**Kick-off memo: full flight simulator for an airline training centre**

The centre trains two-pilot crews in its own hall and wants full flight simulators: a closed cab with flight deck and outside view, on a motion base. We plan six a year. Its own workshop will maintain them.

**Crew and training**
- Two pilots, an instructor and an observer; payload 2,000 kg.
- Six 19-inch computers of 6 U ride in the cab.
- A distant outside picture, 150° wide and 35° high from midway between the pilots' eyes, ignoring what the flight deck itself hides. Both pilots must see a runway in the same direction.
- 300 N of control force at the pilots' hands, fore and aft.

**Motion**
- Each movement alone, from mid height: heave 1.7 m in all, surge and sway ±1.0 m, roll, pitch and yaw ±20°.
- At full payload and any height: heave at 0.6 m/s and 5 m/s².
- Sixteen hours a day.

**Hall**
- Clear height 9.5 m. The cab comes in whole through a door 6.6 m wide and 5 m high.
- The machine weighs at most 20 t.
- The crew enters from an access floor 3,115 mm above the hall floor. Its wall stands 5,935 mm behind the machine's centre.
- The way in is at least 600 mm wide, carries 2 kN, and is clear of the cab within 30 s.
- After a power cut the crew can walk out within two minutes.

**Supplies**
- Three-phase 400 V, compressed air at 6 bar, and 0.47 m³/s of conditioned air. There is no oil supply.
- The drive cabinet, with its battery, is a separate project beside the hall.

Processes and suppliers are open.

---

**What the base has to push**

I allow 12 t for the cab, so 14 t move with the payload: 137 kN. At 5 m/s² upward that becomes 14 × 14.8 = 207 kN.

**1. Six legs, not stacked stages**

Crossed slides, a lift and a gimbal would also give six movements. But the cab's frame takes 695 mm below its floor, and a 1.7 m lift on single-stage jacks is at least 1.7 m tall when closed; telescopic jacks or scissors are shorter, but less stiff. Single-stage jacks leave about 730 mm under a floor at 3,125 for jack ends, slides and gimbal. Six slanting legs share every movement and need no stages.

Their lower joints lie at radius 2,810 and the upper ones at 2,100. Each leg is 3,083 long closed, with 1,524 of stroke. Parked, it stands 42° above the floor; at the top, 60°.

**2. A direct ball screw, with air under it**

- Oil is out, because the hall has none. A motor beside the tube would shorten the leg, but its belt would be one more part that can fail between motor and load. I put motor, brake and screw in line.
- The screw is 63 with a lead of 50. A lead of 20 would need less torque, but the leg would feel 6.25 times the rotor's inertia.
- Peak force: 633 N m × 2π / 0.05 m × 0.9 = 71 kN. Rated force: 354 N m gives 40 kN.
- Speed: 0.64 m/s at 770 rpm.
- Parked and level, each leg holds 137 / (6 × 0.667) = 34 kN. A tilted pose asks an estimated 46 kN, beyond the motor's rating. Air at 6 bar in the 180 bore carries 0.6 × 25,450 = 15 kN of it.
- All six legs then lift at most 79 kN, less than the 92 kN that even a light empty cab weighs with its share of the legs, so air alone cannot raise it.
- The spring-applied brake holds 800 × 2π / 0.05 = 100 kN. Rubber cushions close both ends of the stroke.

**3. Joints that carry 86 kN**

Motor and air together push 86 kN. Each end of a leg has a universal joint with a case-hardened 50 pin in two needle bearings. The pin, of 18CrNiMo7-6, bends at about 150 MPa where its grease drilling crosses it. That leaves out the notch at the drilling's mouth, so its fatigue strength isn't shown. It has to be worked out before release, and the drilling moved or the pin thickened if it falls short. The needles run on the pin itself and need a surface of at least 58 HRC. Quenched and tempered 42CrMo4 has only about 30, so I case-harden the pin to between 58 and 62.

Below, the journal runs in two 32018 taper roller bearings; above, the cross shaft runs in two 30212. One cast steel housing takes both journals of a floor pad, and one ductile iron block both cross shafts of a frame corner. Ten M30 anchors hold each pad.

**4. A triangle under the floor**

Three S355 hollow sections, 250 × 200 × 10, join the upper blocks. Girders 300 high cross them, and joists carry the floor. If two thirds of the 207 kN fell on the front beam, it would bend at about 150 MPa.

**5. A view that both pilots share**

A plain dome some 2.7 m away would show a runway about 21° apart to pilots sitting 1 m apart. So three projectors light a spherical screen of radius 1,630 from behind, and the crew sees it in a concave mirror of radius 2,837. The hall door limits that mirror: with its ribs and housing the cab is 5.98 m wide.

**6. Skins that find their own place**

At six a year, large press tools do not pay. I form the shells from ABS over plugs. Laser-cut ribs of 10 mm, most of them aluminium, carry them through 132 cleats. Each cleat has a 12 hole round its M8 screw, so it is set to its skin before bonding, and the welded frame need not be exact.

**7. A bridge that stays on the building**

A gangway on the cab would take its 360 kg from the payload. I hinge a drawbridge on the wall instead. Its electric jack raises it 81° in 520 / 25 = 21 s, with at most about 8 kN of its 12. Lowered, two heels bear on the wall plate, so people do not load the jack. With 2 kN at the tip and the bridge's own weight, the stringers see about 55 MPa.

**8. Control forces**

Both columns are pinned to one 50 bar, which runs through a 400 N m loader. At the top of the wheel, 1,075 above the bar, that leaves 372 N. Each wheel and each rudder bar has its own loader.

**Making**
- Frame, cabin and bridge: mostly S355, sawn or thermally cut, then welded and painted.
- Leg housings: turned from hollow bar with spigots. The tube's flanges are ground true to the bore after welding.
- Foot housings and joint blocks: sand-cast with 2° of draft; seats, mating faces and holes are machined.
- Leg shafts: 42CrMo4, turned. Joint pins: 18CrNiMo7-6, turned and drilled, then case-hardened with their threads masked. The pins and the seal sleeves are ground where they run.
- Shells: thermoformed and trimmed. The mirror is formed over a polished plug, polished and spray-silvered.
- Bought: motors, brakes, encoders, screws, bearings, seals, jack, control loaders, projectors, seats and flight-deck units.

**Cables, air and hoses**
- Each leg takes a motor cable, a signal cable and an air hose from a floor panel. The cables enter the end wall of the terminal box, so its lid lifts off finished wiring.
- Conditioned air rises through a hose in the tail to a plenum and a cockpit duct. It leaves through 126,000 mm² of slots at 3.7 m/s.
- Stop buttons and door contacts share a two-channel stop circuit; two up switches at the bridge's left stringer give the same safety relay two channels as well. With only one, a stuck signal could move the cab against a lowered bridge.

**Assembly**
1. Anchor the pads; fit housings, journals and bearings.
2. Build each motor outward from its thrust housing, add ram, tube and head, and pin the leg to its journal.
3. Hang the bridge.
4. Weld frame and cabin; install controls, racks and projector deck.
5. Bolt on the ribs with mirror and screen, bond the skins, and screw the joint blocks under the frame.
6. Crane the cab onto trestles over the legs. Slide in each cross shaft, fit its bearings and pin it.
7. Connect cables and hoses, and prove the interlocks.

**Service**
- Seven grease nipples serve each leg; the ball nut's is reached through a plug with the leg closed.
- Two M8 screws draw off a dead brake by hand. The leg can then sink, so the cab must first hang from a crane or stand on props. The points that carry it, and props for any height and tilt at which a brake can fail, have to be worked out.
- A hatch in the projector deck leads to the projectors.

**Check against the brief**
- Payload 2,000 kg: met by the 14 t moving load, if the cab keeps to 12 t.
- Crew and computers: met; there are four seats, and two frames hold three computers each.
- Heave 1.7 m: met, 1.72 m between the end switches, which trip 83 mm before each end of the stroke; 1.94 m from end to end.
- Surge and sway ±1.0 m: leg lengths between the switches allow about ±1.07 m. Roll, pitch and yaw ±20°: they allow ±24°, ±22° and ±30°. Joint clearance at these ends is to be tested.
- Heave speed 0.6 m/s: met; slowest at the top, 0.64 / 0.867 = 0.74 m/s.
- Heave 5 m/s²: met by calculation for a centred load; an off-centre one is to be tested. The parked legs are weakest, with 6 × 71 × 0.667 = 284 kN before air. The load, the rams and an estimated share for rotor inertia need about 254 kN.
- Sixteen hours a day: the worst holding force, an estimated 31 kN after air, is within the rated 40. But the model has no motor cooling, and that the closed housing sheds the heat isn't shown: it has to be worked out with the motor's supplier, and a fan or water jacket added if needed. The life of the screw, of the joints' needle bearings and of the frame's welds is to be confirmed.
- Picture 150° × 35°: met by geometry, about 173° × 39°. Image quality is to be tested.
- Same runway direction for both pilots: to be tested.
- Control force 300 N: met, 372 N.
- Hall height 9.5 m: 8.23 m level at full heave; tilted poses are to be tested.
- Door: met, 5.98 m wide and 4.11 m high.
- Access floor and wall: met; the bridge's deck lies at 3,115 and the back of its wall plate at 5,935.
- Mass 20 t: met by calculation; the model is listed at 16.65 t, and would reach about 19.5 t with a 12 t cab.
- Way in 600 mm wide: met. At the floor, 372 + 236 = 608 mm are left between the open gate and the foot of its stop; with the stop 10 mm nearer the open gate it would be 598 mm, 2 too few. Above the stop, which is 30 high, it is over 650 mm. Load 2 kN: the stringers' 55 MPa is far below the 355 at which S355 yields, but the deck sheet, hinges and wall screws still have to be worked out.
- Bridge clear in 30 s: the jack needs 21 s; clearance to the moving cab is to be tested.
- Out in two minutes: 1,524 / 30 + 21 = 72 s if the battery lowers the legs at 30 mm/s; to be tested.

**Weak spots I accept**
- The mirror is two ABS shells with a joint straight ahead. Its accuracy and stiffness are unproven.
- The instrument panel and the cockpit's sides hide the lowest part of the picture.
- 800 N m is high for a brake of 200 diameter; its supplier must confirm it.
- After a drive fault the brake should stop a leg within 50 of its last 83 mm. That is an estimate to be tested.
- Raised, the bridge's handrails swing about 0.84 m into the building's doorway, which has to be kept clear. A gate beyond their reach must keep people out until the bridge is down, yet always open by hand from the bridge's side; the jack must start only once that gate and the cab's are locked and a scanner sees nobody between them. Where gate and scanner go has to be worked out with the centre, from the plan of its doorway.

**What keeps the cab from carrying a crew**

Two needs are missed: a guarded doorway and a support for brake work. The model that follows has neither, and its release waits for both, and for the sums left open above.

design.py (build123d, millimetres) builds the pieces and their assembly, and ends with product, the parts list, where each made piece names the folder of its shop programs. Part 1 of 6:

FILE: design.py
"""Full flight simulator: a closed cab on six electric ball-screw legs with air assistance, parked at its drawbridge."""
import functools
import itertools
import math

from build123d import *


# ---------------------------------------------------------------- motion base
FOOT_R, FOOT_GAP, FOOT_Z = 2810, 330, 205  # lower joint centres: radius, spacing of a pair, height
HEAD_R, HEAD_GAP, HEAD_Z = 2100, 240, 2260  # upper joint centres, parked
PAD_ANGLES, BLOCK_ANGLES = (0, 120, 240), (60, 180, 300)
STROKE, LEAD, CUSHION, CUSHION_FREE = 1524, 50, 76, 160
PITCH = {3: 0.5, 4: 0.7, 6: 1, 8: 1.25, 10: 1.5, 12: 1.75, 16: 1.5, 20: 2.5, 24: 3, 27: 2}
TAP_DRILL = {3: 2.5, 4: 3.3, 6: 5, 8: 6.8, 10: 8.5, 12: 10.2, 16: 14.5, 20: 17.5, 24: 21, 27: 25}
CLEAR = {3: 3.4, 4: 4.5, 6: 6.6, 8: 9, 10: 11, 12: 13.5, 20: 22, 24: 26}
CAP_HEAD = {3: (5.5, 2.5), 4: (7, 3), 6: (10, 5), 8: (13, 6), 10: (16, 8), 12: (18, 10), 20: (30, 17)}  # ISO 4762 head and key
FLANGE_HEAD = {6: (14.2, 1.6, 10, 6.6), 8: (18, 2, 13, 8.1), 12: (26.6, 3, 16, 11.5)}  # DIN 6921: flange, its thickness, flats, height

# Floor pad and foot housing: x runs outward from the joint centres
PAD_IN, PAD_OUT, PAD_W, PAD_T, PAD_CLIP, ANCHOR_HOLE = -700, 650, 1350, 50, 40, 33
ANCHORS = [(x, s * y) for x, y in ((-560, 600), (-270, 525), (20, 600), (300, 525), (585, 600)) for s in (-1, 1)]
SOLE_IN, SOLE_OUT, SOLE_W, SOLE_T, SOLE_BAY = -110, 590, 920, 30, (110, 700)
SOLE_BOLTS = [(-50, -410), (-50, 410), (510, -410), (510, 410), (540, 0)]
HOUSING_IN, HOUSING_OUT, HOUSING_W, HOUSING_TOP, HOUSING_BEVEL = 140, 475, 520, 330, 40  # its inner face clears the foot plate of a leg that stands square to its journal
HOUSING_Z, FLANGE_W, FLANGE_T = PAD_T + SOLE_T, 630, 45
HOUSING_POCKET = (235, 120, 200)  # cored from below
HOUSING_SCREWS = [(x, s * 291) for x in (HOUSING_IN + 40, (HOUSING_IN + HOUSING_OUT) / 2, HOUSING_OUT - 40) for s in (-1, 1)]
FOOT_BEARING, FOOT_SEAT, FOOT_PASSAGE = (90, 140, 32, 32, 24), 48, 124  # 32018, its seat's depth, the cored way between
FOOT_RING = HOUSING_IN + FOOT_SEAT - FOOT_BEARING[2], HOUSING_OUT - FOOT_SEAT + FOOT_BEARING[2]  # backs of the inner rings
DRAFT, SPOT_FACE, HOUSING_NIPPLES = 2, 36, [(x, s * FOOT_GAP / 2) for x in (HOUSING_IN + 65, HOUSING_OUT - 65) for s in (-1, 1)]
BEACON_AT, BEACON_H = ((HOUSING_IN + HOUSING_OUT) / 2, 0), 520
CLAMP_HOLE, CLAMP_SUNK, CLAMP_Z = (20, 6.8), 6, (115, 180, 245)  # sunk holes in its ends hold the housing on the mill

# Universal joints: the same pin, needle bearings and washers at both ends of a leg
EYE_D, EYE_W, NEEDLE, WASHER = 108, 72, (50, 58, 25), (50.3, 76, 2)  # HK5025
EYE_BORE, PIN_D, NEEDLE_SEAL, GREASE_WAY = 57.98, 49.99, 4, 4.5  # N6 and h6 for the drawn cups, a lip seal outside each
SHIM = 1  # DIN 988 shims, chosen at assembly, set each pair of taper roller bearings
EYE_PLAY, PIN_SHORT = 0.5, 0.15  # end play of the eye with its washers; the pin ends short, so that its head and cap nip the fork
FORK_W, FORK_T, FORK_SLOT, FORK_BASE, FORK_ROOT = 130, 140, EYE_W + 2 * WASHER[2] + EYE_PLAY, 28, 10.5
FOOT_FORK, ROD_FORK = 110, 220  # from the pin to the fork's base
FORK_SCREW_ANGLES, FORK_PCD, PILOT = (20, 160, 200, 340), 100, 20
PIN_CAP, PIN_CAP_PCD, END_PLATE_PCD, END_PLATE_SCREWS = (84, 8), 26, 56, 6
# Turned pieces are lists of steps: diameter, from, to
PIN = [(PIN_CAP[0], -FORK_T / 2 - PIN_CAP[1], -FORK_T / 2), (PIN_D, -FORK_T / 2, FORK_T / 2 - PIN_SHORT)]
JOURNAL = [(EYE_D, -EYE_D / 2, 110), (110, 110, FOOT_RING[0]), (90.02, FOOT_RING[0], 193), (88, 193, 422), (90.02, 422, FOOT_RING[1] - SHIM)]
JOURNAL_NOSE, JOURNAL_FLAT, JOURNAL_ROOTS = 22, 90, {JOURNAL[2][0]: 2}  # roots: a diameter, and its fillet at the shoulder
END_PLATE = [(110, FOOT_RING[1], HOUSING_OUT + 6)]

# Upper joint block: x runs outward, z = 0 at the joint centres
CHEEK_IN, CHEEK_OUT, BLOCK_W, BLOCK_TOP, BLOCK_WEB, BLOCK_DROP = 158, 205, 410, 170, 50, 80
BLOCK_SCREWS = [(x, y) for x in (-122, 122) for y in (-175, 0, 175)]
BLOCK_DOWELS, DOWEL_SEAT, DOWEL_SLIP = [(0, -175), (0, 175)], 25, 20.1  # they locate the block under the frame
HEAD_BEARING, HEAD_RING, BLOCK_CAP_PCD = (60, 110, 23.75, 22, 19), 177, 130  # 30212
CROSS_SHAFT = [(60.01, -199, -HEAD_RING), (70, -HEAD_RING, -50), (EYE_D, -50, 50), (70, 50, HEAD_RING), (60.01, HEAD_RING, 199)]
CROSS_SHAFT_ROOTS = {CROSS_SHAFT[0][0]: 2, CROSS_SHAFT[1][0]: 6}
BLOCK_CAP = [(109.95, HEAD_RING + HEAD_BEARING[2] + SHIM, CHEEK_OUT), (148, CHEEK_OUT, CHEEK_OUT + 10)]

# Leg: z runs along it from the lower joint centre
LEG_D, LEG_PCD, TUBE_D, BORE_D, ROD_D, ROD_BORE = 250, 230, 200, 180, 120, 81
BRAKE_AT, MOTOR_AT, THRUST_AT, PORT_AT, TUBE_AT, GLAND_AT, GLAND_END = 135, 295, 665, 745, 785, 2600, 2826
TUBE_FLANGE_T, CUSHION_SUNK, STATOR_D, STATOR, ROTOR_D, ROTOR = 20, 4, 210, (330, 654), 170, (342, 642)
STATOR_SHRINK, STATOR_PIN, STATOR_PIN_AT = 0.06, (10, 20), 387  # the housing is shrunk onto the stator, and a pin stands in the stator's keyway
CORD, FLANGE_GROOVE, FLANGE_LEAD, SPIGOT_GROOVE, ROD_SEAT = 3, (208, 2.3), 0.8, 76.2, (81.2, 15)  # static O-rings of the air chamber
ROD_LEAD, ROD_LEAD_ANGLE, ROD_COUNTERSINK = 2, 20, 83  # each mouth of the rod is countersunk, and has a lead-in that opens wider than its O-ring
# The tube butts on a shoulder in each flange; once they are welded, face and register are ground true to the honed bore, and take the spigot of port ring or head
REGISTER, REGISTER_L, TUBE_SHOULDER, TUBE_SOCKET, FLANGE_STOCK = 200, 7, 11, TUBE_D + 1.2, 0.4
GUIDE_LIP, PISTON_GROOVE, SLIPPER_T, SLIPPER_CORD = 6, (159, 8.1), 4.4, 7  # the guide ring's lip is clamped between nut and piston; seal groove to ISO 7425-1
ROTOR_HUB, BRAKE_HUB, THRUST_BEARINGS, SEAL_LAND, TAIL_SEAL = (425, 535), (183, 263), (660, 705), (110, 645), (72, 268, 276)
ROTOR_CLIP, BRAKE_CLIP = (57, 2.15, 2, 68.6, ROTOR_HUB[0]), (42.5, 1.85, 1.75, 52, BRAKE_HUB[0])  # DIN 471: groove and its width, ring's thickness and outside, the face that it holds
CLIP_EDGE = 0.1  # a circlip's groove is only deburred
NUT_AT = TUBE_AT + CUSHION_FREE - CUSHION
PISTON_AT, ROD_AT, NUT_PCD = NUT_AT + 30, NUT_AT + 220, 146
CUSHION_SEAT = ROD_AT + STROKE + CUSHION_FREE - CUSHION
BRAKE_HOUSING = [(LEG_D, BRAKE_AT, MOTOR_AT), (203.95, MOTOR_AT, 300)], [(204, BRAKE_AT, 265), (TAIL_SEAL[0], 265, 280), (90, 280, 300)]
MOTOR_HOUSING = [(LEG_D, MOTOR_AT, THRUST_AT)], [(204, MOTOR_AT, STATOR[0]), (STATOR_D, STATOR[0], THRUST_AT)]
THRUST_HOUSING = [(166, 646, 655), (209.95, 655, THRUST_AT), (LEG_D, THRUST_AT, PORT_AT)], [(150, 646, 695), (134, 695, 705), (150, 705, PORT_AT)]
PORT_RING = ([(149.95, 741, PORT_AT), (LEG_D, PORT_AT, TUBE_AT), (REGISTER - 0.04, TUBE_AT, TUBE_AT + REGISTER_L)],
             [(108, 741, 744), (120, 744, 757), (130, 757, TUBE_AT - CUSHION_SUNK), (BORE_D + 1, TUBE_AT - CUSHION_SUNK, TUBE_AT + REGISTER_L)])
TUBE_FLANGE = [(LEG_D, -FLANGE_STOCK, TUBE_FLANGE_T)], [(FLANGE_GROOVE[0], -FLANGE_STOCK, FLANGE_GROOVE[1]), (REGISTER - 2 * FLANGE_STOCK, FLANGE_GROOVE[1], REGISTER_L + 1),
                                                        (BORE_D + 4, REGISTER_L + 1, TUBE_SHOULDER), (TUBE_SOCKET, TUBE_SHOULDER, TUBE_FLANGE_T)]
grooved = lambda d, z0, z1, clip: [(d, z0, clip[-1] - clip[1]), (clip[0], clip[-1] - clip[1], clip[-1]), (d, clip[-1], z1)]
ROTOR_SHAFT = [(30.01, 138, 176), *grooved(45.01, 176, BRAKE_HUB[1], BRAKE_CLIP), (50.01, BRAKE_HUB[1], 300), *grooved(60.01, 300, ROTOR_HUB[1], ROTOR_CLIP),
               (67, ROTOR_HUB[1], 628), (70.01, 628, 644), (66, 644, 650), (70.01, 650, 740), (100, 740, 835)], [(50, 775, 835)]
ROTOR_KEY, BRAKE_KEY = (18, 11, 100, 30, 7, 480), (14, 9, 70, 22.5, 5.5, 222)  # DIN 6885: width, height, length; shaft radius, keyway depth, middle
BRAKE_D, BRAKE, BRAKE_SCREWS, ENCODER, ENCODER_PCD = 200, (178, 265), 6, (138, 174), 100
RELEASE_ANGLES, ARMATURE = (75, 255), (45, 57)  # two M8 screws, put in through the foot plate, draw the armature off by hand; its depth in the brake
LOCK_THREAD, LOCK_NUT = (70, 2, 628, 644), (631.5, 643.5)  # diameter, pitch, from, to; and where the KM14 nut lies
TAB_SLOT, TAB_T = (8, 6, 120, 35, 4, 590), 1.5  # for the MB14 tab washer, given as a keyway
BEARING_SPACER = [(84, 695, 705)], [(70.1, 695, 705)]  # ground to give the 7314 pair its preload with the nut tight
SEAL_SLEEVE = [(*SEAL_LAND, THRUST_BEARINGS[0])], [(70.05, SEAL_LAND[1], THRUST_BEARINGS[0])]  # the lip seal under the pair runs on it
CROSS_PIN_AT, AIR_AT, BREATHER_AT, BRAKE_PCD, NUT_GREASE_AT, BUSH_GREASE_AT, THRUST_GREASE_AT = 808, 767.5, 2665, 170, NUT_AT + 15, 2757, 700
SWITCHES = (30, 2530), (-30, 952)  # angle, z: the piston covers each just before it meets that end's cushion, and its seal passes neither
SEAL_AT, SPIGOT = PISTON_AT + 80, [(ROD_SEAT[0] - 0.1, 0, 4), (SPIGOT_GROOVE, 4, 8), (ROD_SEAT[0] - 0.1, 8, 12)]
PISTON = ([(170.04, PISTON_AT + GUIDE_LIP, PISTON_AT + 50), *grooved(179, PISTON_AT + 50, ROD_AT, (*PISTON_GROOVE, SEAL_AT + PISTON_GROOVE[1] / 2)), *((d, ROD_AT + a, ROD_AT + b) for d, a, b in SPIGOT)],
          [(125, PISTON_AT + GUIDE_LIP, ROD_AT - 25), (68, ROD_AT - 25, ROD_AT + SPIGOT[-1][2])])
GUIDE_RING = [(BORE_D - 0.3, NUT_AT + 2, PISTON_AT + 49)], [(169, NUT_AT + 2, PISTON_AT), (126, PISTON_AT, PISTON_AT + GUIDE_LIP), (170, PISTON_AT + GUIDE_LIP, PISTON_AT + 49)]
SCREW_D, SCREW_END = 63, 2720  # so long that the piston cannot reach the guide, even with its cushion crushed
SCREW_GUIDE = [(ROD_BORE - 0.4, SCREW_END, SCREW_END + 30)], [(39.95, SCREW_END, SCREW_END + 30)]
TUBE_HEAD = ([(REGISTER - 0.04, GLAND_AT - REGISTER_L, GLAND_AT), (LEG_D, GLAND_AT, 2705), (232, 2705, 2735), (LEG_D, 2735, 2780), (205, 2780, GLAND_END)],
             [(BORE_D + 1, GLAND_AT - REGISTER_L, CUSHION_SEAT), (124, CUSHION_SEAT, 2714), (135, 2714, GLAND_END)])
ROD_BUSH = [(135.04, 2714, BUSH_GREASE_AT - 5), (131, BUSH_GREASE_AT - 5, BUSH_GREASE_AT + 5), (135.04, BUSH_GREASE_AT + 5, 2814)], [(ROD_D + 0.1, 2714, 2814)]
COLLAR_D, COLLAR_T = 225, 30
BOX, BOX_WALL, BOX_FLOOR, BOX_CORNER, BOX_AT, BOX_SEAT, LID_T = (240, 148, 70), 6, 10, 20, 417, 121, 4
BOX_LEADS, BOX_HOLE, BOX_SCREWS, BOX_FLAT_END = (-101, 0), 24, [(-70, 0), (90, 0)], BOX_AT + BOX[0] / 2 + 3
LID_SCREWS = [(x, y) for x in (-113, 113) for y in (-67, 67)]
POWER_GLAND, SIGNAL_GLAND, SWITCH_GLANDS = (-26, 34), (25, 27), [(8, 54), (40, 54)]  # y, z in the box's upper end wall, so that the lid lifts off the finished wiring
EARTH_AT, EARTH_LUG_T, EARTH_BARREL = (10, 8), 2, 13
BOARD, BOARD_T, BOARD_AT, BOARD_HOLES = (140, 44), 1.6, (0, 44), [(-65, 0), (65, 0)]
TERMINALS_AT, TERMINAL_SCREWS, POLES, POLE_Z = (-25, POWER_GLAND[0]), [(0, -36), (0, 36)], (-18, 0, 18), 18
STANDOFF, STRAPS, STRAP_EYE = 8, (1000, 1650, 2300), 105

# ---------------------------------------------------------------- cab outline
DISPLAY_X, DISPLAY_Z, DISPLAY_R, ZONES = 800, 5200, 2990, 16  # centre and radius of the display housing's sphere
BELLY_Z, SKIRT_Z, CHINE_Z, FLOOR_Z, WAIST_Z, EAVE_Z, CROWN_Z = 2450, 2680, 2930, 3125, 3580, 5360, 6180
EAVE_R, CORNER_R, CHINE_R, TAIL_R, SKIRT_RUN, TAIL_LEAN = 160, 300, 150, 160, 6.5, 0.06
CORNER_DRAFT = 0.035  # the side fairings draw forward from the tail seams
SKIN, SEAM, BOND, BUTT = 10, 10, 0.15, 0.11
DISPLAY_WALL, MIRROR_WALL, SIDE_WALL, NOSE_WALL, DOME_WALL, AFT_WALL, FAIRING_WALL = 14, 13, 12.5, 11, 10.5, 9.3, 8  # as the draws leave them
TAIL_X, WALL_X = -3110, -2100  # parapet's rear face, black rear wall
NOSE_SEAM_X, SIDE_JOINT_X, TAIL_SEAM_Y, NOSE_CHINE_Z = 430, -1100, 1530, 3000
PARAPET_Z, PARAPET_SLOPE = 3875, 21  # the parapet's top at the tail, and its rise toward the nose
SCOOP_TIP, SCOOP_KNEE, SCOOP_FRONT, CREASE_END = (-2700, 3600), (-1450, 2930), (800, 3200), (-430, 5150)  # x, z
SCOOP_DEPTH = 95
BLISTER_R, BLISTER_ANGLE = 2260, 66  # the swelling over each forward joint block
SWEEP_KNEE, SWEEP_TOP_X, SWEEP_R, CHEEK_X = -1300, -2280, 400, -1740  # the side shell's sweeping seam; where the black cheek meets the eave
CORNER_AXIS = (-2100, 1000)  # the sections of the rear corners fan out from here
CAP_SECTION, CAP_WALL, CAP_R, CAP_END_Y = (150, 105, 35), 6, 35, 600  # parapet cap: width, height, lean of its sides
RAIL_D, RAIL_WALL, RAIL_BEND, RAIL_RISE, RAIL_Y = 33.7, 2.6, 100, 260, (710, 1515)
STRUT_AT, STRUT_LEAN = 0.25, 27  # a strut props the rail's side run: how far along it, and its lean inboard
FAN_AT, FAN = (-200, 1400), (620, 400, 270)
FAN_INLET, FAN_INLET_X, VENT_D, VENT_RINGS = 300, -100, 50, ((0, 1), (120, 6), (240, 12))  # rings of holes in the roof under the fan

# ---------------------------------------------------------------- moving frame and cabin
FRAME_Z, CORNER_T = HEAD_Z + BLOCK_TOP, 40
MAIN_BEAM, GIRDER, CROSS_BEAM, BRACE, POST, SLEEPER = (250, 200, 10), (150, 300, 8), (100, 150, 6), (80, 80, 4), (60, 40, 4), (100, 150, 5)  # width, height, wall
BEAM_Z = FRAME_Z + CORNER_T
GIRDER_Z = BEAM_Z + MAIN_BEAM[1]
JOIST_Z = GIRDER_Z + GIRDER[1]
DECK_Z = JOIST_Z + CROSS_BEAM[1]
MAIN_BEAM_L, JOIST_L = round(HEAD_R * math.sqrt(3), 1) - 0.2, 3600
INNER_GIRDER, OUTER_GIRDER, GIRDER_NOSE_X = (300, -2600), (1100, -1820), 1800  # y, rear end
RIB_T, RIB_DEPTH, RIB_X, NOSE_RIB_ANGLES = 10, 140, (-2090, -1500, -1000, -100), (20, 50)
RIB_FACES = [*RIB_X, DISPLAY_X - RIB_T / 2]
JOIST_X = [*(x + RIB_T for x in RIB_FACES), GIRDER_NOSE_X - CROSS_BEAM[0], -2900]  # rear faces
RIB_FOOT, NOSE_RIB_FOOT, HUB_D = 1570, 1900, 300
NUT_PLATE, RIB_SCREWS = (230, 110, 15), [(x, 0) for x in (-90, -50, 50, 90)]  # each rib is bolted through its beam's wall into a plate welded inside
TRUSS_Y, TRUSS_FEET, TRUSS_LUG, TRUSS_SCREWS, TRUSS_BAR = 820, (-2020, -120), (100, 80, 10), [(-25, 50), (25, 50)], 80  # two trusses stay the roof ribs fore and aft on the steel cabin
OUTRIGGER_END, BRACE_L, BRACE_ANGLE = NOSE_RIB_FOOT + NUT_PLATE[0], 480, 30
RAIL_BEAM_Y, BEARER_Y, ARM, ARM_X, ARM_L = (600, 1620), RIB_FOOT - CROSS_BEAM[0] / 2, (100, 50, 4), (-2175, -2520), 440  # under the landing's rear edge and corners
# Skins and optics are bonded to aluminium cleats, which are bolted to the ribs; the wide hole lets each be set to its skin first
CLEAT, CLEAT_REACH, CLEAT_HOLE, CLEAT_MITRES = (45, 50, 40), 25, 12, dict(zip("ABCDEF", (0, 5, 10, 13, -2, -0.6)))  # depth, length, thickness; from hole to skin
# Sawn pieces are a length, and mitre and bevel of each end
MAIN_BEAM_CUT, BRACE_CUT, GIRDER_TAIL = (MAIN_BEAM_L, (60, 0), (-60, 0)), (BRACE_L, (0, BRACE_ANGLE), (0, BRACE_ANGLE - 90)), (0, -60)
CABIN_Y, CABIN_FRONT_X, DOOR_TOP, DOOR_Y, DOOR_GAP, PULL_HOLE = 1560, -90, 5130, 375, 3, 22.5
# Quarter-turn latches keep the doors shut without power: the crew door's lever turns behind the post and is the inside handle, a cabinet door's tongue behind a slot in the rack frame
LATCH_D, LATCH_SQUARE, LATCH_REACH, LATCH_BAR, LATCH_LEVER, LATCH_TONGUE = 14, 9, 64.2, (26, 8), (-80, 130), (-28, 28)
CABINET_LATCH_Z, KEEPER, KEEPER_Y, STRIKE = 4820, (76, 30), 132, (20, 60)
ROOF_DECK_Z, ROOF_DECK_R, PLATE_T = DOOR_TOP + POST[1], 660, 4
PILLAR_TOP_R, PILLAR_CAP, DECK_BEAM_L, DECK_TIE_X, HATCH, HATCH_X = 620, (70, 8), 840, 440, (700, 600), -800
COCKPIT_Z, COCKPIT_R, COCKPIT_H, PANEL_X, PANEL_H = FLOOR_Z + SLEEPER[1] + 5, 1000, 750, 1400, 880
MIRROR_R, MIRROR_CENTRE, MIRROR_Z = 2850, 5560, (3350, 5100)
SCREEN_R, SCREEN_CENTRE, SCREEN_Z, SCREEN_WALL = 1630, 5525, (4725, 5885), 8
# Both columns are pinned to a bar that runs through the pitch loader; each rudder bar stands on the spindle of its own loader
COLUMN_X, COLUMN_Y, COLUMN_D, WHEEL_H, PEDALS_X, PEDALS_Y = 1100, 480, 56, 930, 1440, 460
BAR_D, BAR_L, BAR_DROP, BAR_BEARING_Y, BAR_PIN, BAR_HUB, COLUMN_BOSS = 50, 1200, 90, 560, (16, 70), 72, 80  # at 400 N m a pin has 40 MPa of shear and 60 in its hole
SPINDLE_D, SLIP, CONTROL_PIN = 30, 0.04, (10, 55)
LOADER_HUB, LOADER_L, LOADER_PIN, LOADER_END = 44, 200, 20, 40  # hollow shaft; length of the case; the pin and the shaft's end beyond it
BAR_Z, PEDALS_Z = DECK_Z - BAR_DROP, COCKPIT_Z + 2.5
SPINDLE, SPINDLE_PINS = (DECK_Z - LOADER_L - LOADER_END, PEDALS_Z + 70), (DECK_Z - LOADER_L - LOADER_PIN, PEDALS_Z + 50)
SPINDLE_BUSH, PITCH_SWING, ROLL_SWING, YAW_SWING = 34, 11, 90, 20
GATE_X, GATE_Y, GATE_TOP, GATE_CAP = -2990, 412, 3915, (40, 80, 2)
GATE_BOLT_AT, GATE_BOLT_D, GATE_BOLT_HOLE, GATE_BOLT_THROW = (GATE_X + 17, 3870), 10, 11, 12  # x, z
DUCT_D, DUCT_WALL, DUCT_X, DUCT_Z, DUCT_FOOT, RISER_X, HOSE_HOLE, TAIL_SKIRT = 244, 2, -2600, 2847, 2600, -1700, 256, 340
# The hose feeds a plenum under the floor, with grilles into the walkway and both rack cabinets, and a duct on to the cockpit: 0.47 m3/s leave at 3.7 m/s
PLENUM_W, PLENUM_H, PLENUM_L, COCKPIT_VENT, GRILLE_SLOT, GRILLE_PITCH, GRILLES = 290, 130, 1440, (150, 525), (180, 14), 24, ((135, 375), (450, 690))
# Folded pieces are lists of straights and (angle, inside radius)
FOLD = (90, 3)
CREW_DOOR, CABINET_DOOR, GATE = [[25, FOLD, width - 10, FOLD, 25] for width in (744, 548, 818)]
PEDESTAL, CONSOLE, PROJECTOR_STAND = ([high, (90, 6), long, (90, 6), high] for high, long in ((390, 760), (740, 1080), (470, 540)))
PARTITION, PARTITION_H, SLEEPER_Y = [550, FOLD, 1130], 1900, (-780, -270, 270, 780)
COCKPIT_SHELL = [880, (180, COCKPIT_R - 2), 880]
PLENUM, PLENUM_Z = [PLENUM_H - 5, FOLD, PLENUM_W - 10, FOLD, PLENUM_H - 5], DECK_Z - PLENUM_H
CHIN_R, CHIN_FROM, CHIN_TO, CHIN_H = 2170, 101, 119, 205
CHIN = [30, (CHIN_TO - CHIN_FROM, CHIN_R - 3), 30, (90, 20), 420]

# ---------------------------------------------------------------- drawbridge
BRIDGE_TIP, BRIDGE_HINGE, BRIDGE_Y, STRINGER = -3160, (-5750, 3090), 420, (50, 200, 4)
BRIDGE_L, BRIDGE_POST, BRIDGE_POSTS, BRIDGE_RAILS = BRIDGE_TIP - BRIDGE_HINGE[0] + 60, (40, 40, 3), (-3720, -4650, -5580), (3650, 4125)
BRIDGE_DECK_Z, BRIDGE_TIES = 3115, (-3260, -4000, -4700, -5630)
SOFFIT_Z = BRIDGE_DECK_Z - BRACE[1] - 2 * PLATE_T
JACK_FOOT, JACK_EYE, JACK_STROKE, PIVOT_HOLE = (-5780, 2480), (-4700, 2860), 520, 24  # raised 81 degrees, the bridge stands clear of the cab at every stroke of the legs
WALL_PLATE_X, WALL_PLATE, JUNCTION_X = -5920, (1100, 2340, 3240, 15), -5800  # hinge bracket on the building and the base's connector panel
LUG_T, HEEL_Z, HEEL_L = 12, (2610, 2690), 450  # lowered, the bridge stands with two heels against the wall plate
THRESHOLD_Y, THRESHOLD_T, THRESHOLD_GAP, TONGUE_Y = BRIDGE_Y - LUG_T - 0.5, 5, 26, 378  # they close the walkway over the hinge
BRIDGE_SWITCHES, SWITCH_PLATE_Y = [(-77, 119), (-58, -86), (-81, 94)], (500, 505)  # up, down and the second up: x, z from the hinge; all sense the left stringer
JACK_PAD, SIDE_PLATE, SIDE_PLATE_AT, DECK_EDGE = (290, 300, 8), (130, 100), (-5010, 3045), (10, 5)
SOFFIT_RIB, EDGE_PLATE, EDGE_PLATE_AT, POST_FOOT, POST_FOOT_Z, POST_FOOT_HOLES = 70, (110, 64), (-5190, 3152), (100, 70), 3040, [(-35, 0), (35, 0)]
SOFFIT_RIBS = [*(JACK_EYE[0] + s * (JACK_PAD[0] + SOFFIT_RIB) / 2 for s in (-1, 1)), -3940, -3570]


# ---------------------------------------------------------------- shared features
UP, DOWN = (Align.CENTER, Align.CENTER, Align.MIN), (Align.CENTER, Align.CENTER, Align.MAX)
FLIP, TO_X, TO_Y = Rot(180, 0, 0), Rot(0, 90, 0), Rot(-90, 0, 0)  # turn z over, onto +x, onto +y
SIDES = (1, -1)


def polar(r, angle):
    return r * math.cos(math.radians(angle)), r * math.sin(math.radians(angle))


def ring(pcd, count, z, under=False, start=None):
    """Places on a bolt circle, facing up or down; count may be a list of angles."""
    angles = count if isinstance(count, tuple) else [(180 / count if start is None else start) + 360 * k / count for k in range(count)]
    return spots([polar(pcd / 2, a) for a in angles], z, under)


def spots(points, z, under=False):
    return [Pos(x, y, z) * (FLIP if under else Location()) for x, y in points]


def radial(r, angle, z):
    return Rot(0, 0, angle) * Pos(r, 0, z) * TO_X


def drill(places, d, depth):
    with Locations(*places):
        Cylinder(d / 2, depth, align=DOWN, mode=Mode.SUBTRACT)


def tap(places, d, depth):
    """A blind thread, drilled three pitches deeper."""
    drill(places, d, depth)
    drill(places, TAP_DRILL[d], depth + 3 * PITCH[d])


def slab(x, y, z, mode=Mode.ADD):
    with Locations((x[0], y[0], z[0])):
        Box(x[1] - x[0], y[1] - y[0], z[1] - z[0], align=Align.MIN, mode=mode)


def rod(d, z0, z1, mode=Mode.ADD, at=Location()):
    with Locations(at * Pos(0, 0, z0)):
        Cylinder(d / 2, z1 - z0, align=UP, mode=mode)


def stepped(steps, way, lead=1.0, nose=None):
    """Radius and z along the outside (way 1) or the bore (way -1), with a lead-in on every edge that stands out."""
    points = []
    for k, (d, z0, z1) in enumerate(steps):
        for z, into, other in ((z0, 1, steps[k - 1] if k else None), (z1, -1, steps[k + 1] if k + 1 < len(steps) else None)):
            c = min(lead, way * (d - other[0]) / 4) if other else nose if nose and into > 0 else lead
            if other and c > 0 and other[0] in (ROTOR_CLIP[0], BRAKE_CLIP[0]):
                c = CLIP_EDGE
            points += [(d / 2 - way * c, z), (d / 2, z + into * c)][::into] if c > 0 else [(d / 2, z)]
    return points


def turned(outside, inside=(), lead=1.0, nose=None):
    bore = stepped(inside, -1, lead) if inside else [(0, outside[0][1]), (0, outside[-1][2])]
    if inside and inside[0][1] > outside[0][1]:
        bore = [(0, outside[0][1]), (0, inside[0][1]), (inside[0][0] / 2, inside[0][1]), *bore[2:]]
    spun(stepped(outside, 1, lead, nose) + bore[::-1])


def spun(points):
    with BuildSketch(Plane.XZ) as section:
        Polygon(*points, align=None)
    revolve(section.sketch, Axis.Z)


def round_roots(part, steps, roots):
    """Fillets where these diameters meet a larger one."""
    corners = [(min(a[0], b[0]), a[2]) for a, b in zip(steps, steps[1:])]
    for d, radius in roots.items():
        fillet(part.edges().filter_by(GeomType.CIRCLE).filter_by(lambda e: (d, round(e.arc_center.Z, 2)) in corners and abs(2 * e.radius - d) < 0.001), radius)


def grease_way(places, depth):
    """The M8 thread of a nipple, and the drilling behind it."""
    drill(places, 8, 10)
    drill(places, TAP_DRILL[8], depth)


def sleeve(bore, d, z0, z1):
    with BuildPart() as part:
        rod(d, z0, z1)
        rod(bore, z0, z1, Mode.SUBTRACT)
    return part.part


def beam(section, length, start=(0, 0), end=(0, 0)):
    """A hollow section along x; each end has a mitre across its width and a bevel across its height."""
    w, h, wall = section
    with BuildSketch(Plane.YZ.offset(-w - h)) as profile:
        RectangleRounded(w, h, 2 * wall)
        RectangleRounded(w - 2 * wall, h - 2 * wall, wall, mode=Mode.SUBTRACT)
    extrude(profile.sketch, length + 2 * (w + h))
    saw_ends(length, start, end)


def saw_ends(length, start, end):
    for x, (mitre, bevel), keep in ((0, start, Keep.TOP), (length, end, Keep.BOTTOM)):
        split(bisect_by=Plane((x, 0, 0), z_dir=(1, -math.tan(math.radians(mitre)), -math.tan(math.radians(bevel)))), keep=keep)


def sawn(section, length, start=(0, 0), end=(0, 0)):
    with BuildPart() as part:
        beam(section, length, start, end)
    return part.part


def pipe(d, wall, length, start, end):
    with BuildPart() as part:
        rod(d, -d, length + d, at=TO_X)
        rod(d - 2 * wall, -d, length + d, Mode.SUBTRACT, TO_X)
        saw_ends(length, start, end)
    return part.part


def fold_line(folds, lift, t):
    """The edges of a folded strip at lift above its underside."""
    at, heading, edges = Vector(0, lift), 0, []
    for step in folds:
        if isinstance(step, tuple):
            centre = at + Vector(polar(step[1] + t - lift, heading + 90))
            edges.append(Edge.make_three_point_arc(*(centre + Vector(polar(step[1] + t - lift, heading - 90 + step[0] * k / 2)) for k in range(3))))
            heading += step[0]
        else:
            edges.append(Edge.make_line(at, at + Vector(polar(step, heading))))
        at = edges[-1] @ 1
    return edges


def fold(folds, t, width):
    """Sheet that starts flat along x, folds up toward z and is width wide along y."""
    outer, inner = fold_line(folds, 0, t), fold_line(folds, t, t)
    ends = [Edge.make_line(outer[k] @ p, inner[k] @ p) for k, p in ((0, 0), (-1, 1))]
    extrude(Plane.XZ * Face(Wire([*outer, *inner, *ends])), width, dir=(0, 1, 0))


def folded(folds, t, width):
    with BuildPart() as part:
        fold(folds, t, width)
    return part.part


def bent(points, d=RAIL_D, wall=RAIL_WALL, radius=RAIL_BEND):
    points, edges = [Vector(p) for p in points], []
    at = points[0]
    for a, b, c in zip(points, points[1:], points[2:]):
        come, go = (b - a).normalized(), (c - b).normalized()
        back = radius * math.tan(math.radians(come.get_angle(go)) / 2)
        edges += [Edge.make_line(at, b - come * back), Edge.make_tangent_arc(b - come * back, come, at := b + go * back)]
    with BuildPart() as part:
        with BuildSketch(Plane(points[0], z_dir=points[1] - points[0])):
            Circle(d / 2)
            Circle(d / 2 - wall, mode=Mode.SUBTRACT)
        sweep(path=Wire([*edges, Edge.make_line(at, points[-1])]))
    return part.part


def plate(x, y, z):
    with BuildPart() as part:
        slab(x, y, z)
    return part.part


# ---------------------------------------------------------------- standard parts
@functools.cache
def cap_screw(d, length):
    head, key = CAP_HEAD[d]
    with BuildPart() as part:
        rod(d, -length, 0)
        rod(head, 0, d)
        with BuildSketch(Plane.XY.offset(d)):
            RegularPolygon(key / 2, 6, major_radius=False)
        extrude(amount=-0.55 * d, mode=Mode.SUBTRACT)
    return part.part


def hexagon(flats, z0, z1):
    with BuildSketch(Plane.XY.offset(z0)) as section:
        RegularPolygon(flats / 2, 6, major_radius=False)
    extrude(section.sketch, z1 - z0)


def fitting(thread, reach, flats, high, neck=0, top=0, bore=0):
    """A hexagon with a thread below it and a round neck above."""
    with BuildPart() as part:
        hexagon(flats, 0, high)
        if reach:
            rod(thread, -reach, 0)
        if neck:
            rod(neck, high, top)
        if bore:
            rod(bore, -reach, max(top, high), Mode.SUBTRACT)
    return part.part


def flange_bolt(d, length):
    flange, t, flats, high = FLANGE_HEAD[d]
    with BuildPart() as part:
        rod(d, -length, 0)
        rod(flange, 0, t)
        hexagon(flats, t, high)
    return part.part


def circlip(size):
    """It lies in its groove against the hub's face."""
    root, _, t, d, z = size
    with BuildPart() as part:
        add(sleeve(root, d, z - t, z))
        slab((-d, 0), (-2, 2), (z - t, z), Mode.SUBTRACT)
    return part.part


def make_floor_anchor():
    with BuildPart() as part:
        rod(30, -PAD_T, 60)
        rod(56, 0, 4)
        hexagon(46, 4, 30)
    return part.part


def dowel(d, length):
    with BuildPart() as part:
        turned([(d, 0, length)])
    return part.part


def o_ring(middle, cord):
    with BuildPart() as part:
        Torus(middle / 2, cord / 2)
    return part.part


def plain_ring(bore, d, width):
    """One ring of a cylindrical roller bearing, the outer with its rollers."""
    with BuildPart() as part:
        turned([(d, 0, width)], [(bore, 0, width)])
    return part.part


def taper_ring(size, outer):
    """One ring of a taper roller bearing, the inner with its rollers; the outer ring's back lies on z = 0."""
    bore, d, total, cone, cup = size
    race = lambda z: 0.41 * d + 0.28 * z
    with BuildPart() as part:
        if outer:
            spun([(race(0) + 0.04, 0), (d / 2 - 1.5, 0), (d / 2, 1.5), (d / 2, cup), (race(cup) + 0.04, cup)])
        else:
            spun([(bore / 2, total - cone), (race(total - cone), total - cone), (race(cup), cup), (0.68 * bore, cup + 1), (0.68 * bore, total), (bore / 2 + 2.1, total), (bore / 2, total - 2.1)])
    return part.part


def ball_ring(bore, d, width, outer):
    """One ring of a ball bearing, the inner with its ball set."""
    mid, ball, play = (bore + d) / 4, (d - bore) / 10, 0.03 * outer
    edge, lead = (d / 2, -1.2) if outer else (bore / 2, 1.2)
    gap = mid + (ball if outer else -ball) * 0.6
    with BuildPart() as part:
        spun([(edge, 1.2), (edge + lead, 0), (gap, 0), (gap, 0.25 * width - play), (mid + ball + play, 0.25 * width - play), (mid + ball + play, 0.75 * width + play),
              (gap, 0.75 * width + play), (gap, width), (edge + lead, width), (edge, width - 1.2)])
    return part.part


def key_shape(size, mode=Mode.ADD):
    w, h, length, r, depth, z = size
    with BuildSketch(Plane((r - depth, 0, z), x_dir=(0, 0, 1), z_dir=(1, 0, 0))) as outline:
        SlotOverall(length, w)
    extrude(outline.sketch, h, mode=mode)


def key(size):
    with BuildPart() as part:
        key_shape(size)
    return part.part


def keyed_hub(size, d, z0, z1):
    w, h, _, r, depth, _ = size
    with BuildPart() as part:
        rod(d, z0, z1)
        rod(2 * r, z0, z1, Mode.SUBTRACT)
        slab((0, r - depth + h + 0.3), (-w / 2, w / 2), (z0, z1), Mode.SUBTRACT)
    return part.part


# ---------------------------------------------------------------- pads and universal joints
PIN_NIPPLE = Pos(0, 0, PIN[0][1]) * FLIP


def make_floor_pad():
    with BuildPart() as part:
        slab((PAD_IN, PAD_OUT), (-PAD_W / 2, PAD_W / 2), (0, PAD_T))
        chamfer(part.edges().filter_by(Axis.Z), PAD_CLIP)
        drill(spots(ANCHORS, PAD_T), ANCHOR_HOLE, PAD_T)
        drill(spots(SOLE_BOLTS, PAD_T), 24, PAD_T)
    return part.part


def make_sole_plate():
    with BuildPart() as part:
        slab((SOLE_IN, SOLE_OUT), (-SOLE_W / 2, SOLE_W / 2), (PAD_T, HOUSING_Z))
        slab((SOLE_IN, SOLE_BAY[0]), (-SOLE_BAY[1] / 2, SOLE_BAY[1] / 2), (PAD_T, HOUSING_Z), Mode.SUBTRACT)
        fillet(part.edges().filter_by(Axis.Z), 40)
        drill(spots(SOLE_BOLTS, HOUSING_Z), CLEAR[24], SOLE_T)
        drill(spots(HOUSING_SCREWS, HOUSING_Z), 20, SOLE_T)
    return part.part


def foot_casting(stock=0):
    """The foot housing before it is bored; stock stands on its ends and its underside."""
    slope, seat, middle = math.tan(math.radians(DRAFT)), HOUSING_Z + FLANGE_T + 2, (HOUSING_IN + HOUSING_OUT) / 2
    shoulder = HOUSING_W / 2 - slope * (HOUSING_TOP - HOUSING_BEVEL - seat)
    half = [(FLANGE_W / 2 + slope * stock, HOUSING_Z - stock), (FLANGE_W / 2 - slope * (seat - HOUSING_Z), seat), (HOUSING_W / 2, seat),
            (shoulder, HOUSING_TOP - HOUSING_BEVEL), (shoulder - HOUSING_BEVEL, HOUSING_TOP)]
    with BuildPart() as part:
        with BuildSketch(Plane.YZ.offset(HOUSING_IN - stock)) as section:
            Polygon(*half, *[(-y, z) for y, z in half[::-1]], align=None)
            fillet(section.vertices().filter_by(lambda v: v.Y > HOUSING_Z + 1), 10)
        extrude(amount=HOUSING_OUT - HOUSING_IN + 2 * stock)
        with BuildPart(mode=Mode.SUBTRACT) as pocket:
            with BuildSketch(Plane((middle, 0, HOUSING_Z - 10))):
                RectangleRounded(*HOUSING_POCKET[:2], 30)
            extrude(amount=HOUSING_POCKET[2] + 10, taper=DRAFT)
            fillet(pocket.edges().group_by(Axis.Z)[-1], 15)
    return part.part


def make_foot_housing():
    with BuildPart() as part:
        add(foot_casting())
        for s in SIDES:
            axis = Pos(0, s * FOOT_GAP / 2, FOOT_Z) * TO_X
            rod(FOOT_PASSAGE, HOUSING_IN, HOUSING_OUT, Mode.SUBTRACT, axis)
            bearing_seats([axis * Pos(0, 0, HOUSING_OUT), axis * Pos(0, 0, HOUSING_IN) * FLIP], FOOT_BEARING[1], FOOT_SEAT)
        clamps = [Pos(x, 0, z) * TO_X * end for x, end in ((HOUSING_OUT, Location()), (HOUSING_IN, FLIP)) for z in CLAMP_Z]
        for d, depth in zip(CLAMP_HOLE, (CLAMP_SUNK, 70)):
            drill(clamps, d, depth)
        with Locations(*[place * Pos(0, 0, -CLAMP_SUNK) for place in clamps]):
            Cone(0, CLAMP_HOLE[0] / 2, 0.3 * CLAMP_HOLE[0], align=DOWN, mode=Mode.SUBTRACT)
        drill(spots(HOUSING_SCREWS, HOUSING_Z + FLANGE_T + 3), SPOT_FACE, 3)
        drill(spots(HOUSING_SCREWS, HOUSING_Z + FLANGE_T), CLEAR[20], FLANGE_T)
        grease_way(spots(HOUSING_NIPPLES, HOUSING_TOP), HOUSING_TOP - FOOT_Z)
        tap(spots([BEACON_AT], HOUSING_TOP), 16, 20)
    return part.part


def make_beacon():
    with BuildPart() as part:
        add(fitting(16, 16, 36, 24, 20, BEACON_H - 110))
        rod(50, BEACON_H - 110, BEACON_H)
        fillet(part.edges().group_by(Axis.Z)[-1], 8)
    return part.part


def bearing_seats(places, d, depth):
    drill(places, d, depth)
    with Locations(*places):
        Cone(d / 2, d / 2 + 1, 1, align=DOWN, mode=Mode.SUBTRACT)


def eye(z0, z1):
    """Two flats and the bore for the needle bearings."""
    for s in SIDES:
        slab((-EYE_D, EYE_D), sorted((s * EYE_W / 2, s * EYE_D)), (z0, z1), Mode.SUBTRACT)
    bearing_seats([TO_Y * Pos(0, 0, EYE_W / 2), TO_Y * FLIP * Pos(0, 0, EYE_W / 2)], EYE_BORE, EYE_W)


def make_foot_journal():
    with BuildPart() as part:
        turned(JOURNAL, nose=JOURNAL_NOSE)
        round_roots(part, JOURNAL, JOURNAL_ROOTS)
        eye(-EYE_D, JOURNAL_FLAT)
        tap(ring(END_PLATE_PCD, END_PLATE_SCREWS, JOURNAL[-1][2]), 10, 22)
    return part.part


def make_end_plate():
    with BuildPart() as part:
        turned(END_PLATE)
        drill(ring(END_PLATE_PCD, END_PLATE_SCREWS, END_PLATE[0][2]), CLEAR[10], 30)
    return part.part


def fork(length):
    """The pin lies along y at the origin, the base at z = length."""
    with BuildPart() as part:
        slab((-FORK_W / 2, FORK_W / 2), (-FORK_T / 2, FORK_T / 2), (0, length))
        rod(FORK_W, -FORK_T / 2, FORK_T / 2, at=TO_Y)
        with BuildSketch(Plane.YZ):
            with Locations((0, length - FORK_BASE)):
                RectangleRounded(FORK_SLOT, length + FORK_W, FORK_ROOT, align=(Align.CENTER, Align.MAX))
        extrude(amount=FORK_W, both=True, mode=Mode.SUBTRACT)
        bearing_seats([TO_Y * Pos(0, 0, FORK_T / 2), TO_Y * FLIP * Pos(0, 0, FORK_T / 2)], NEEDLE[0], FORK_T)
        drill(ring(FORK_PCD, FORK_SCREW_ANGLES, length), CLEAR[12], FORK_BASE)
        drill([Pos(0, 0, length)], PILOT, FORK_BASE)
    return part.part


def make_foot_fork():
    return fork(FOOT_FORK)


def make_rod_fork():
    return fork(ROD_FORK)


def make_joint_pin():
    with BuildPart() as part:
        turned(PIN)
        tap(ring(PIN_CAP_PCD, 3, PIN[-1][2], start=0), 8, 16)
        grease_way([PIN_NIPPLE], 3 - PIN[0][1])
        drill([radial(PIN_D / 2, 0, 0)], GREASE_WAY, PIN_D)  # it comes out between the needle cups
    return part.part


def make_pin_cap():
    with BuildPart() as part:
        turned([(PIN_CAP[0], 0, PIN_CAP[1])])
        drill(ring(PIN_CAP_PCD, 3, PIN_CAP[1], start=0), CLEAR[8], PIN_CAP[1])
    return part.part


def block_casting(stock=0):
    """The upper block before it is bored; stock stands on its top and outside its cheeks."""
    slope, top, web = math.tan(math.radians(DRAFT)), BLOCK_TOP + stock, BLOCK_TOP - BLOCK_WEB
    wide = lambda z: BLOCK_W / 2 - slope * (BLOCK_TOP - z)
    lean = math.tan(math.radians(1.05)) * (top + BLOCK_DROP) if stock else 0
    half = [(CHEEK_IN - slope * web, web), (CHEEK_IN + slope * BLOCK_DROP, -BLOCK_DROP), (CHEEK_OUT + stock / 8, -BLOCK_DROP), (CHEEK_OUT + stock / 8 + lean, top)]
    with BuildPart() as part:
        with BuildSketch(Plane.XZ) as section:
            Polygon(*half, *[(-x, z) for x, z in half[::-1]], align=None)
            fillet(section.vertices().filter_by(lambda v: abs(v.Y - web) < 1), 12)
        extrude(amount=BLOCK_W, both=True)
        with BuildSketch(Plane.YZ) as cheek:
            Polygon((wide(top), top), (-wide(top), top), (-wide(-BLOCK_DROP), -BLOCK_DROP), (wide(-BLOCK_DROP), -BLOCK_DROP), align=None)
            fillet(cheek.vertices().group_by(Axis.Y)[0], 70)
        extrude(amount=BLOCK_W, both=True, mode=Mode.INTERSECT)
    return part.part


def make_joint_block():
    faces = [Pos(0, s * HEAD_GAP / 2, 0) * TO_X * end * Pos(0, 0, CHEEK_OUT) for s in SIDES for end in (Location(), FLIP)]
    with BuildPart() as part:
        add(block_casting())
        bearing_seats(faces, HEAD_BEARING[1], CHEEK_OUT - CHEEK_IN + 5)
        for d, depth in ((8, 18), (TAP_DRILL[8], 55)):
            drill([face * hole for face in faces for hole in ring(BLOCK_CAP_PCD, 4, 0)], d, depth)
        seats = spots(BLOCK_SCREWS, BLOCK_TOP - BLOCK_WEB, under=True)
        drill(seats, SPOT_FACE, 2)
        drill(seats, CLEAR[20], BLOCK_WEB)
        drill(spots(BLOCK_DOWELS, BLOCK_TOP), PILOT, DOWEL_SEAT + 4)
    return part.part


def make_cross_shaft():
    with BuildPart() as part:
        turned(CROSS_SHAFT)
        round_roots(part, CROSS_SHAFT, CROSS_SHAFT_ROOTS)
        eye(-EYE_D / 2, EYE_D / 2)
    return part.part


def make_block_cap():
    with BuildPart() as part:
        turned(BLOCK_CAP)
        drill(ring(BLOCK_CAP_PCD, 4, BLOCK_CAP[-1][2]), CLEAR[8], 10)
    return part.part


# ---------------------------------------------------------------- leg
class Leg:
    """Where leg k lies: the frames of its barrel, its rod and its four joint axes."""

    def __init__(self, k, pad, side):
        self.k, self.pad, self.side = k, pad, side
        self.foot = Vector(FOOT_R, side * FOOT_GAP / 2, FOOT_Z).rotate(Axis.Z, pad)
        self.head = Vector(HEAD_R, -side * HEAD_GAP / 2, HEAD_Z).rotate(Axis.Z, pad + 60 * side)
        self.along = (self.head - self.foot).normalized()
        self.foot_axis, self.head_axis = Vector(polar(1, pad)), Vector(polar(1, pad + 60 * side))
        self.foot_pin, self.head_pin = (axis.cross(self.along).normalized() for axis in (self.foot_axis, self.head_axis))
        frame = lambda at, y, z: Plane(at, x_dir=y.cross(z), z_dir=z).location
        self.barrel, self.ram = frame(self.foot, self.foot_pin, self.along), frame(self.foot, self.head_pin, self.along)
        self.journal, self.cross = frame(self.foot, self.foot_pin, self.foot_axis), frame(self.head, self.head_pin, self.head_axis)
        self.inward = self.foot_pin.cross(self.along)
        self.cap_ways = self.foot_pin * math.copysign(1, -self.foot_pin.Z), self.head_pin * math.copysign(1, self.head_pin.Z)
        self.pins = [Plane(at, x_dir=axis, z_dir=way).location for at, axis, way in zip((self.foot, self.head), (self.foot_axis, self.head_axis), self.cap_ways)]
        self.box = self.barrel * BOX_PLACE


BOX_PLACE = Plane((BOX_SEAT, 0, BOX_AT), x_dir=(0, 0, 1), z_dir=(1, 0, 0)).location
GLAND_PLACES = [Pos(BOX[0] / 2, *at) * TO_X for at in (POWER_GLAND, SIGNAL_GLAND, *SWITCH_GLANDS)]

LEGS = [Leg(2 * p + (side > 0) + 1, pad, side) for p, pad in enumerate(PAD_ANGLES) for side in (-1, 1)]
LEG_L = (LEGS[0].head - LEGS[0].foot).length
ROD_END = LEG_L - ROD_FORK - COLLAR_T
COLLAR = [*((d, -b, -a) for d, a, b in SPIGOT[::-1]), (COLLAR_D, 0, COLLAR_T)]
FOOT_DOWEL, FOOT_DOWELS, LEAD_WAY, LEAD_HOLE = 10, (90, 270), 94, 14
FOOT_DOWEL_SLIP, FOOT_DOWEL_ZONE = 10.1, 0.08  # the dowels are tight in the brake housing and slip into the foot plate; position zone of their holes
AIR_PORT, AIR_WAY, SWITCH_THREAD, PLUG_THREAD = 27, 20, (12, 1), (20, 1.5)  # M27 x 2 ports; M12 x 1 to IEC 60947-5-2; all go in with thread sealant
AIR_PLACE, BREATHER_PLACE, SWITCH_PLACES = radial(LEG_D / 2, 0, AIR_AT), radial(LEG_D / 2, 180, BREATHER_AT), [radial(TUBE_D / 2, *at) for at in SWITCHES]
THRUST_NIPPLE, BUSH_NIPPLE, NUT_NIPPLE, NIPPLE_WELL = radial(LEG_D / 2, 180, THRUST_GREASE_AT), radial(LEG_D / 2, 180, BUSH_GREASE_AT), radial(72, 180, NUT_GREASE_AT), 16
RELIEF_PLACE = radial(LEG_D / 2, 0, THRUST_GREASE_AT)  # spent grease leaves the thrust bearings here
TWIST = round(LEGS[0].foot_pin.get_angle(LEGS[0].head_pin))  # parked, a rod stands so far turned in its barrel, to the left or the right
PLUG_PROUD = 2  # the plugs end short of the bore
PLUG_PLACES = [radial(TUBE_D / 2, 180 + s * TWIST, NUT_GREASE_AT) for s in SIDES]  # the ball nut is greased through one of these


def make_foot_plate():
    with BuildPart() as part:
        slab((-LEG_D / 2, LEG_D / 2), (-LEG_D / 2, LEG_D / 2), (FOOT_FORK, BRAKE_AT))
        chamfer(part.edges().filter_by(Axis.Z), 40)
        drill(ring(LEG_PCD, 8, BRAKE_AT), CLEAR[10], 30)
        drill(ring(LEG_PCD, FOOT_DOWELS, BRAKE_AT), FOOT_DOWEL_SLIP, 30)
        drill(ring(FORK_PCD, FORK_SCREW_ANGLES, BRAKE_AT), 12, 30)
        drill([Pos(0, 0, BRAKE_AT)], PILOT, 30)
        drill(ring(BRAKE_PCD, RELEASE_ANGLES, BRAKE_AT), CLEAR[8], 30)
    return part.part


def make_brake_housing():
    with BuildPart() as part:
        turned(*BRAKE_HOUSING)
        drill(ring(LEG_PCD, 8, MOTOR_AT), CLEAR[10], MOTOR_AT - BRAKE_AT)
        drill(ring(LEG_PCD, FOOT_DOWELS, BRAKE_AT, under=True), FOOT_DOWEL, 14)
        tap(ring(BRAKE_PCD, BRAKE_SCREWS, BRAKE[1], under=True), 8, 18)
        drill([Pos(LEAD_WAY - 2, 0, 300)], LEAD_HOLE, 35)
    return part.part


def make_motor_housing():
    with BuildPart() as part:
        turned(*MOTOR_HOUSING)
        slab((BOX_SEAT, LEG_D), (-LEG_D, LEG_D), (MOTOR_AT, BOX_FLAT_END), Mode.SUBTRACT)
        tap(ring(LEG_PCD, 8, MOTOR_AT, under=True), 10, 20)
        tap(ring(LEG_PCD, 12, THRUST_AT), 10, 24)
        tap([BOX_PLACE * p for p in spots([*BOX_SCREWS, EARTH_AT], 0)], 6, 10)
        drill([radial(BOX_SEAT, 0, STATOR_PIN_AT)], *STATOR_PIN)
        drill([BOX_PLACE * Pos(*BOX_LEADS)], BOX_HOLE, 24)
    return part.part


def make_thrust_housing():
    with BuildPart() as part:
        turned(*THRUST_HOUSING)
        drill(ring(LEG_PCD, 12, PORT_AT), CLEAR[10], PORT_AT - THRUST_AT)
        grease_way([THRUST_NIPPLE, RELIEF_PLACE], 62)
    return part.part


def make_port_ring():
    with BuildPart() as part:
        turned(*PORT_RING)
        drill(ring(LEG_PCD, 12, TUBE_AT), CLEAR[10], TUBE_AT - PORT_AT)
        tap([AIR_PLACE], AIR_PORT, 17)
        drill([AIR_PLACE], AIR_WAY, 64)
    return part.part


def make_tube_flange():
    with BuildPart() as part:
        turned(*TUBE_FLANGE, lead=FLANGE_LEAD)
        rod(LEG_D, -FLANGE_STOCK, 0, Mode.SUBTRACT)
        rod(REGISTER, 0, REGISTER_L + 1, Mode.SUBTRACT)
        drill(ring(LEG_PCD, 12, TUBE_FLANGE_T), CLEAR[10], TUBE_FLANGE_T)
    return part.part


def make_leg_tube():
    with BuildPart() as part:
        add(sleeve(BORE_D, TUBE_D, TUBE_AT + TUBE_SHOULDER, GLAND_AT - TUBE_SHOULDER))  # honed cylinder tube
        drill(SWITCH_PLACES, SWITCH_THREAD[0], 15)
        drill(PLUG_PLACES, PLUG_THREAD[0], 15)
    return part.part


def make_tube_head():
    with BuildPart() as part:
        turned(*TUBE_HEAD)
        tap(ring(LEG_PCD, 12, GLAND_AT, under=True), 10, 24)
        tap([BREATHER_PLACE], AIR_PORT, 17)
        drill([BREATHER_PLACE], AIR_WAY, 38)
        grease_way([BUSH_NIPPLE], 62)
    return part.part


def make_rotor_shaft():
    with BuildPart() as part:
        turned(*ROTOR_SHAFT)
        for size in (ROTOR_KEY, BRAKE_KEY, TAB_SLOT):
            key_shape(size, Mode.SUBTRACT)
        drill([radial(50, 0, CROSS_PIN_AT)], PILOT, 100)
    return part.part


def make_piston():
    with BuildPart() as part:
        turned(*PISTON)
        tap(ring(NUT_PCD, 6, PISTON_AT + GUIDE_LIP, under=True), 12, 24)
        drill(ring(FORK_PCD, FORK_SCREW_ANGLES, ROD_AT), CLEAR[12], 25)
    return part.part


def make_bearing_spacer():
    with BuildPart() as part:
        turned(*BEARING_SPACER)
    return part.part


def make_seal_sleeve():
    with BuildPart() as part:
        turned(*SEAL_SLEEVE)
    return part.part


def make_lead_seal():
    with BuildPart() as part:
        rod(LEAD_HOLE + 1, *TAIL_SEAL[1:])
        drill(spots([(0, 3 * s) for s in SIDES], TAIL_SEAL[2]), 5, 10)
    return part.part


def make_piston_seal():
    """A PTFE slipper, which the rubber ring under it presses on the bore."""
    with BuildPart() as part:
        add(sleeve(BORE_D - 2 * SLIPPER_T, BORE_D, 0.1 - PISTON_GROOVE[1] / 2, PISTON_GROOVE[1] / 2 - 0.1))
        Torus((BORE_D - SLIPPER_CORD) / 2 - SLIPPER_T + 0.1, SLIPPER_CORD / 2)
    return part.part


def make_guide_ring():
    with BuildPart() as part:
        turned(*GUIDE_RING)
        drill(ring(NUT_PCD, 6, PISTON_AT, under=True), CLEAR[12], GUIDE_LIP)
        rod(NIPPLE_WELL, 0, 20, Mode.SUBTRACT, NUT_NIPPLE)
    return part.part
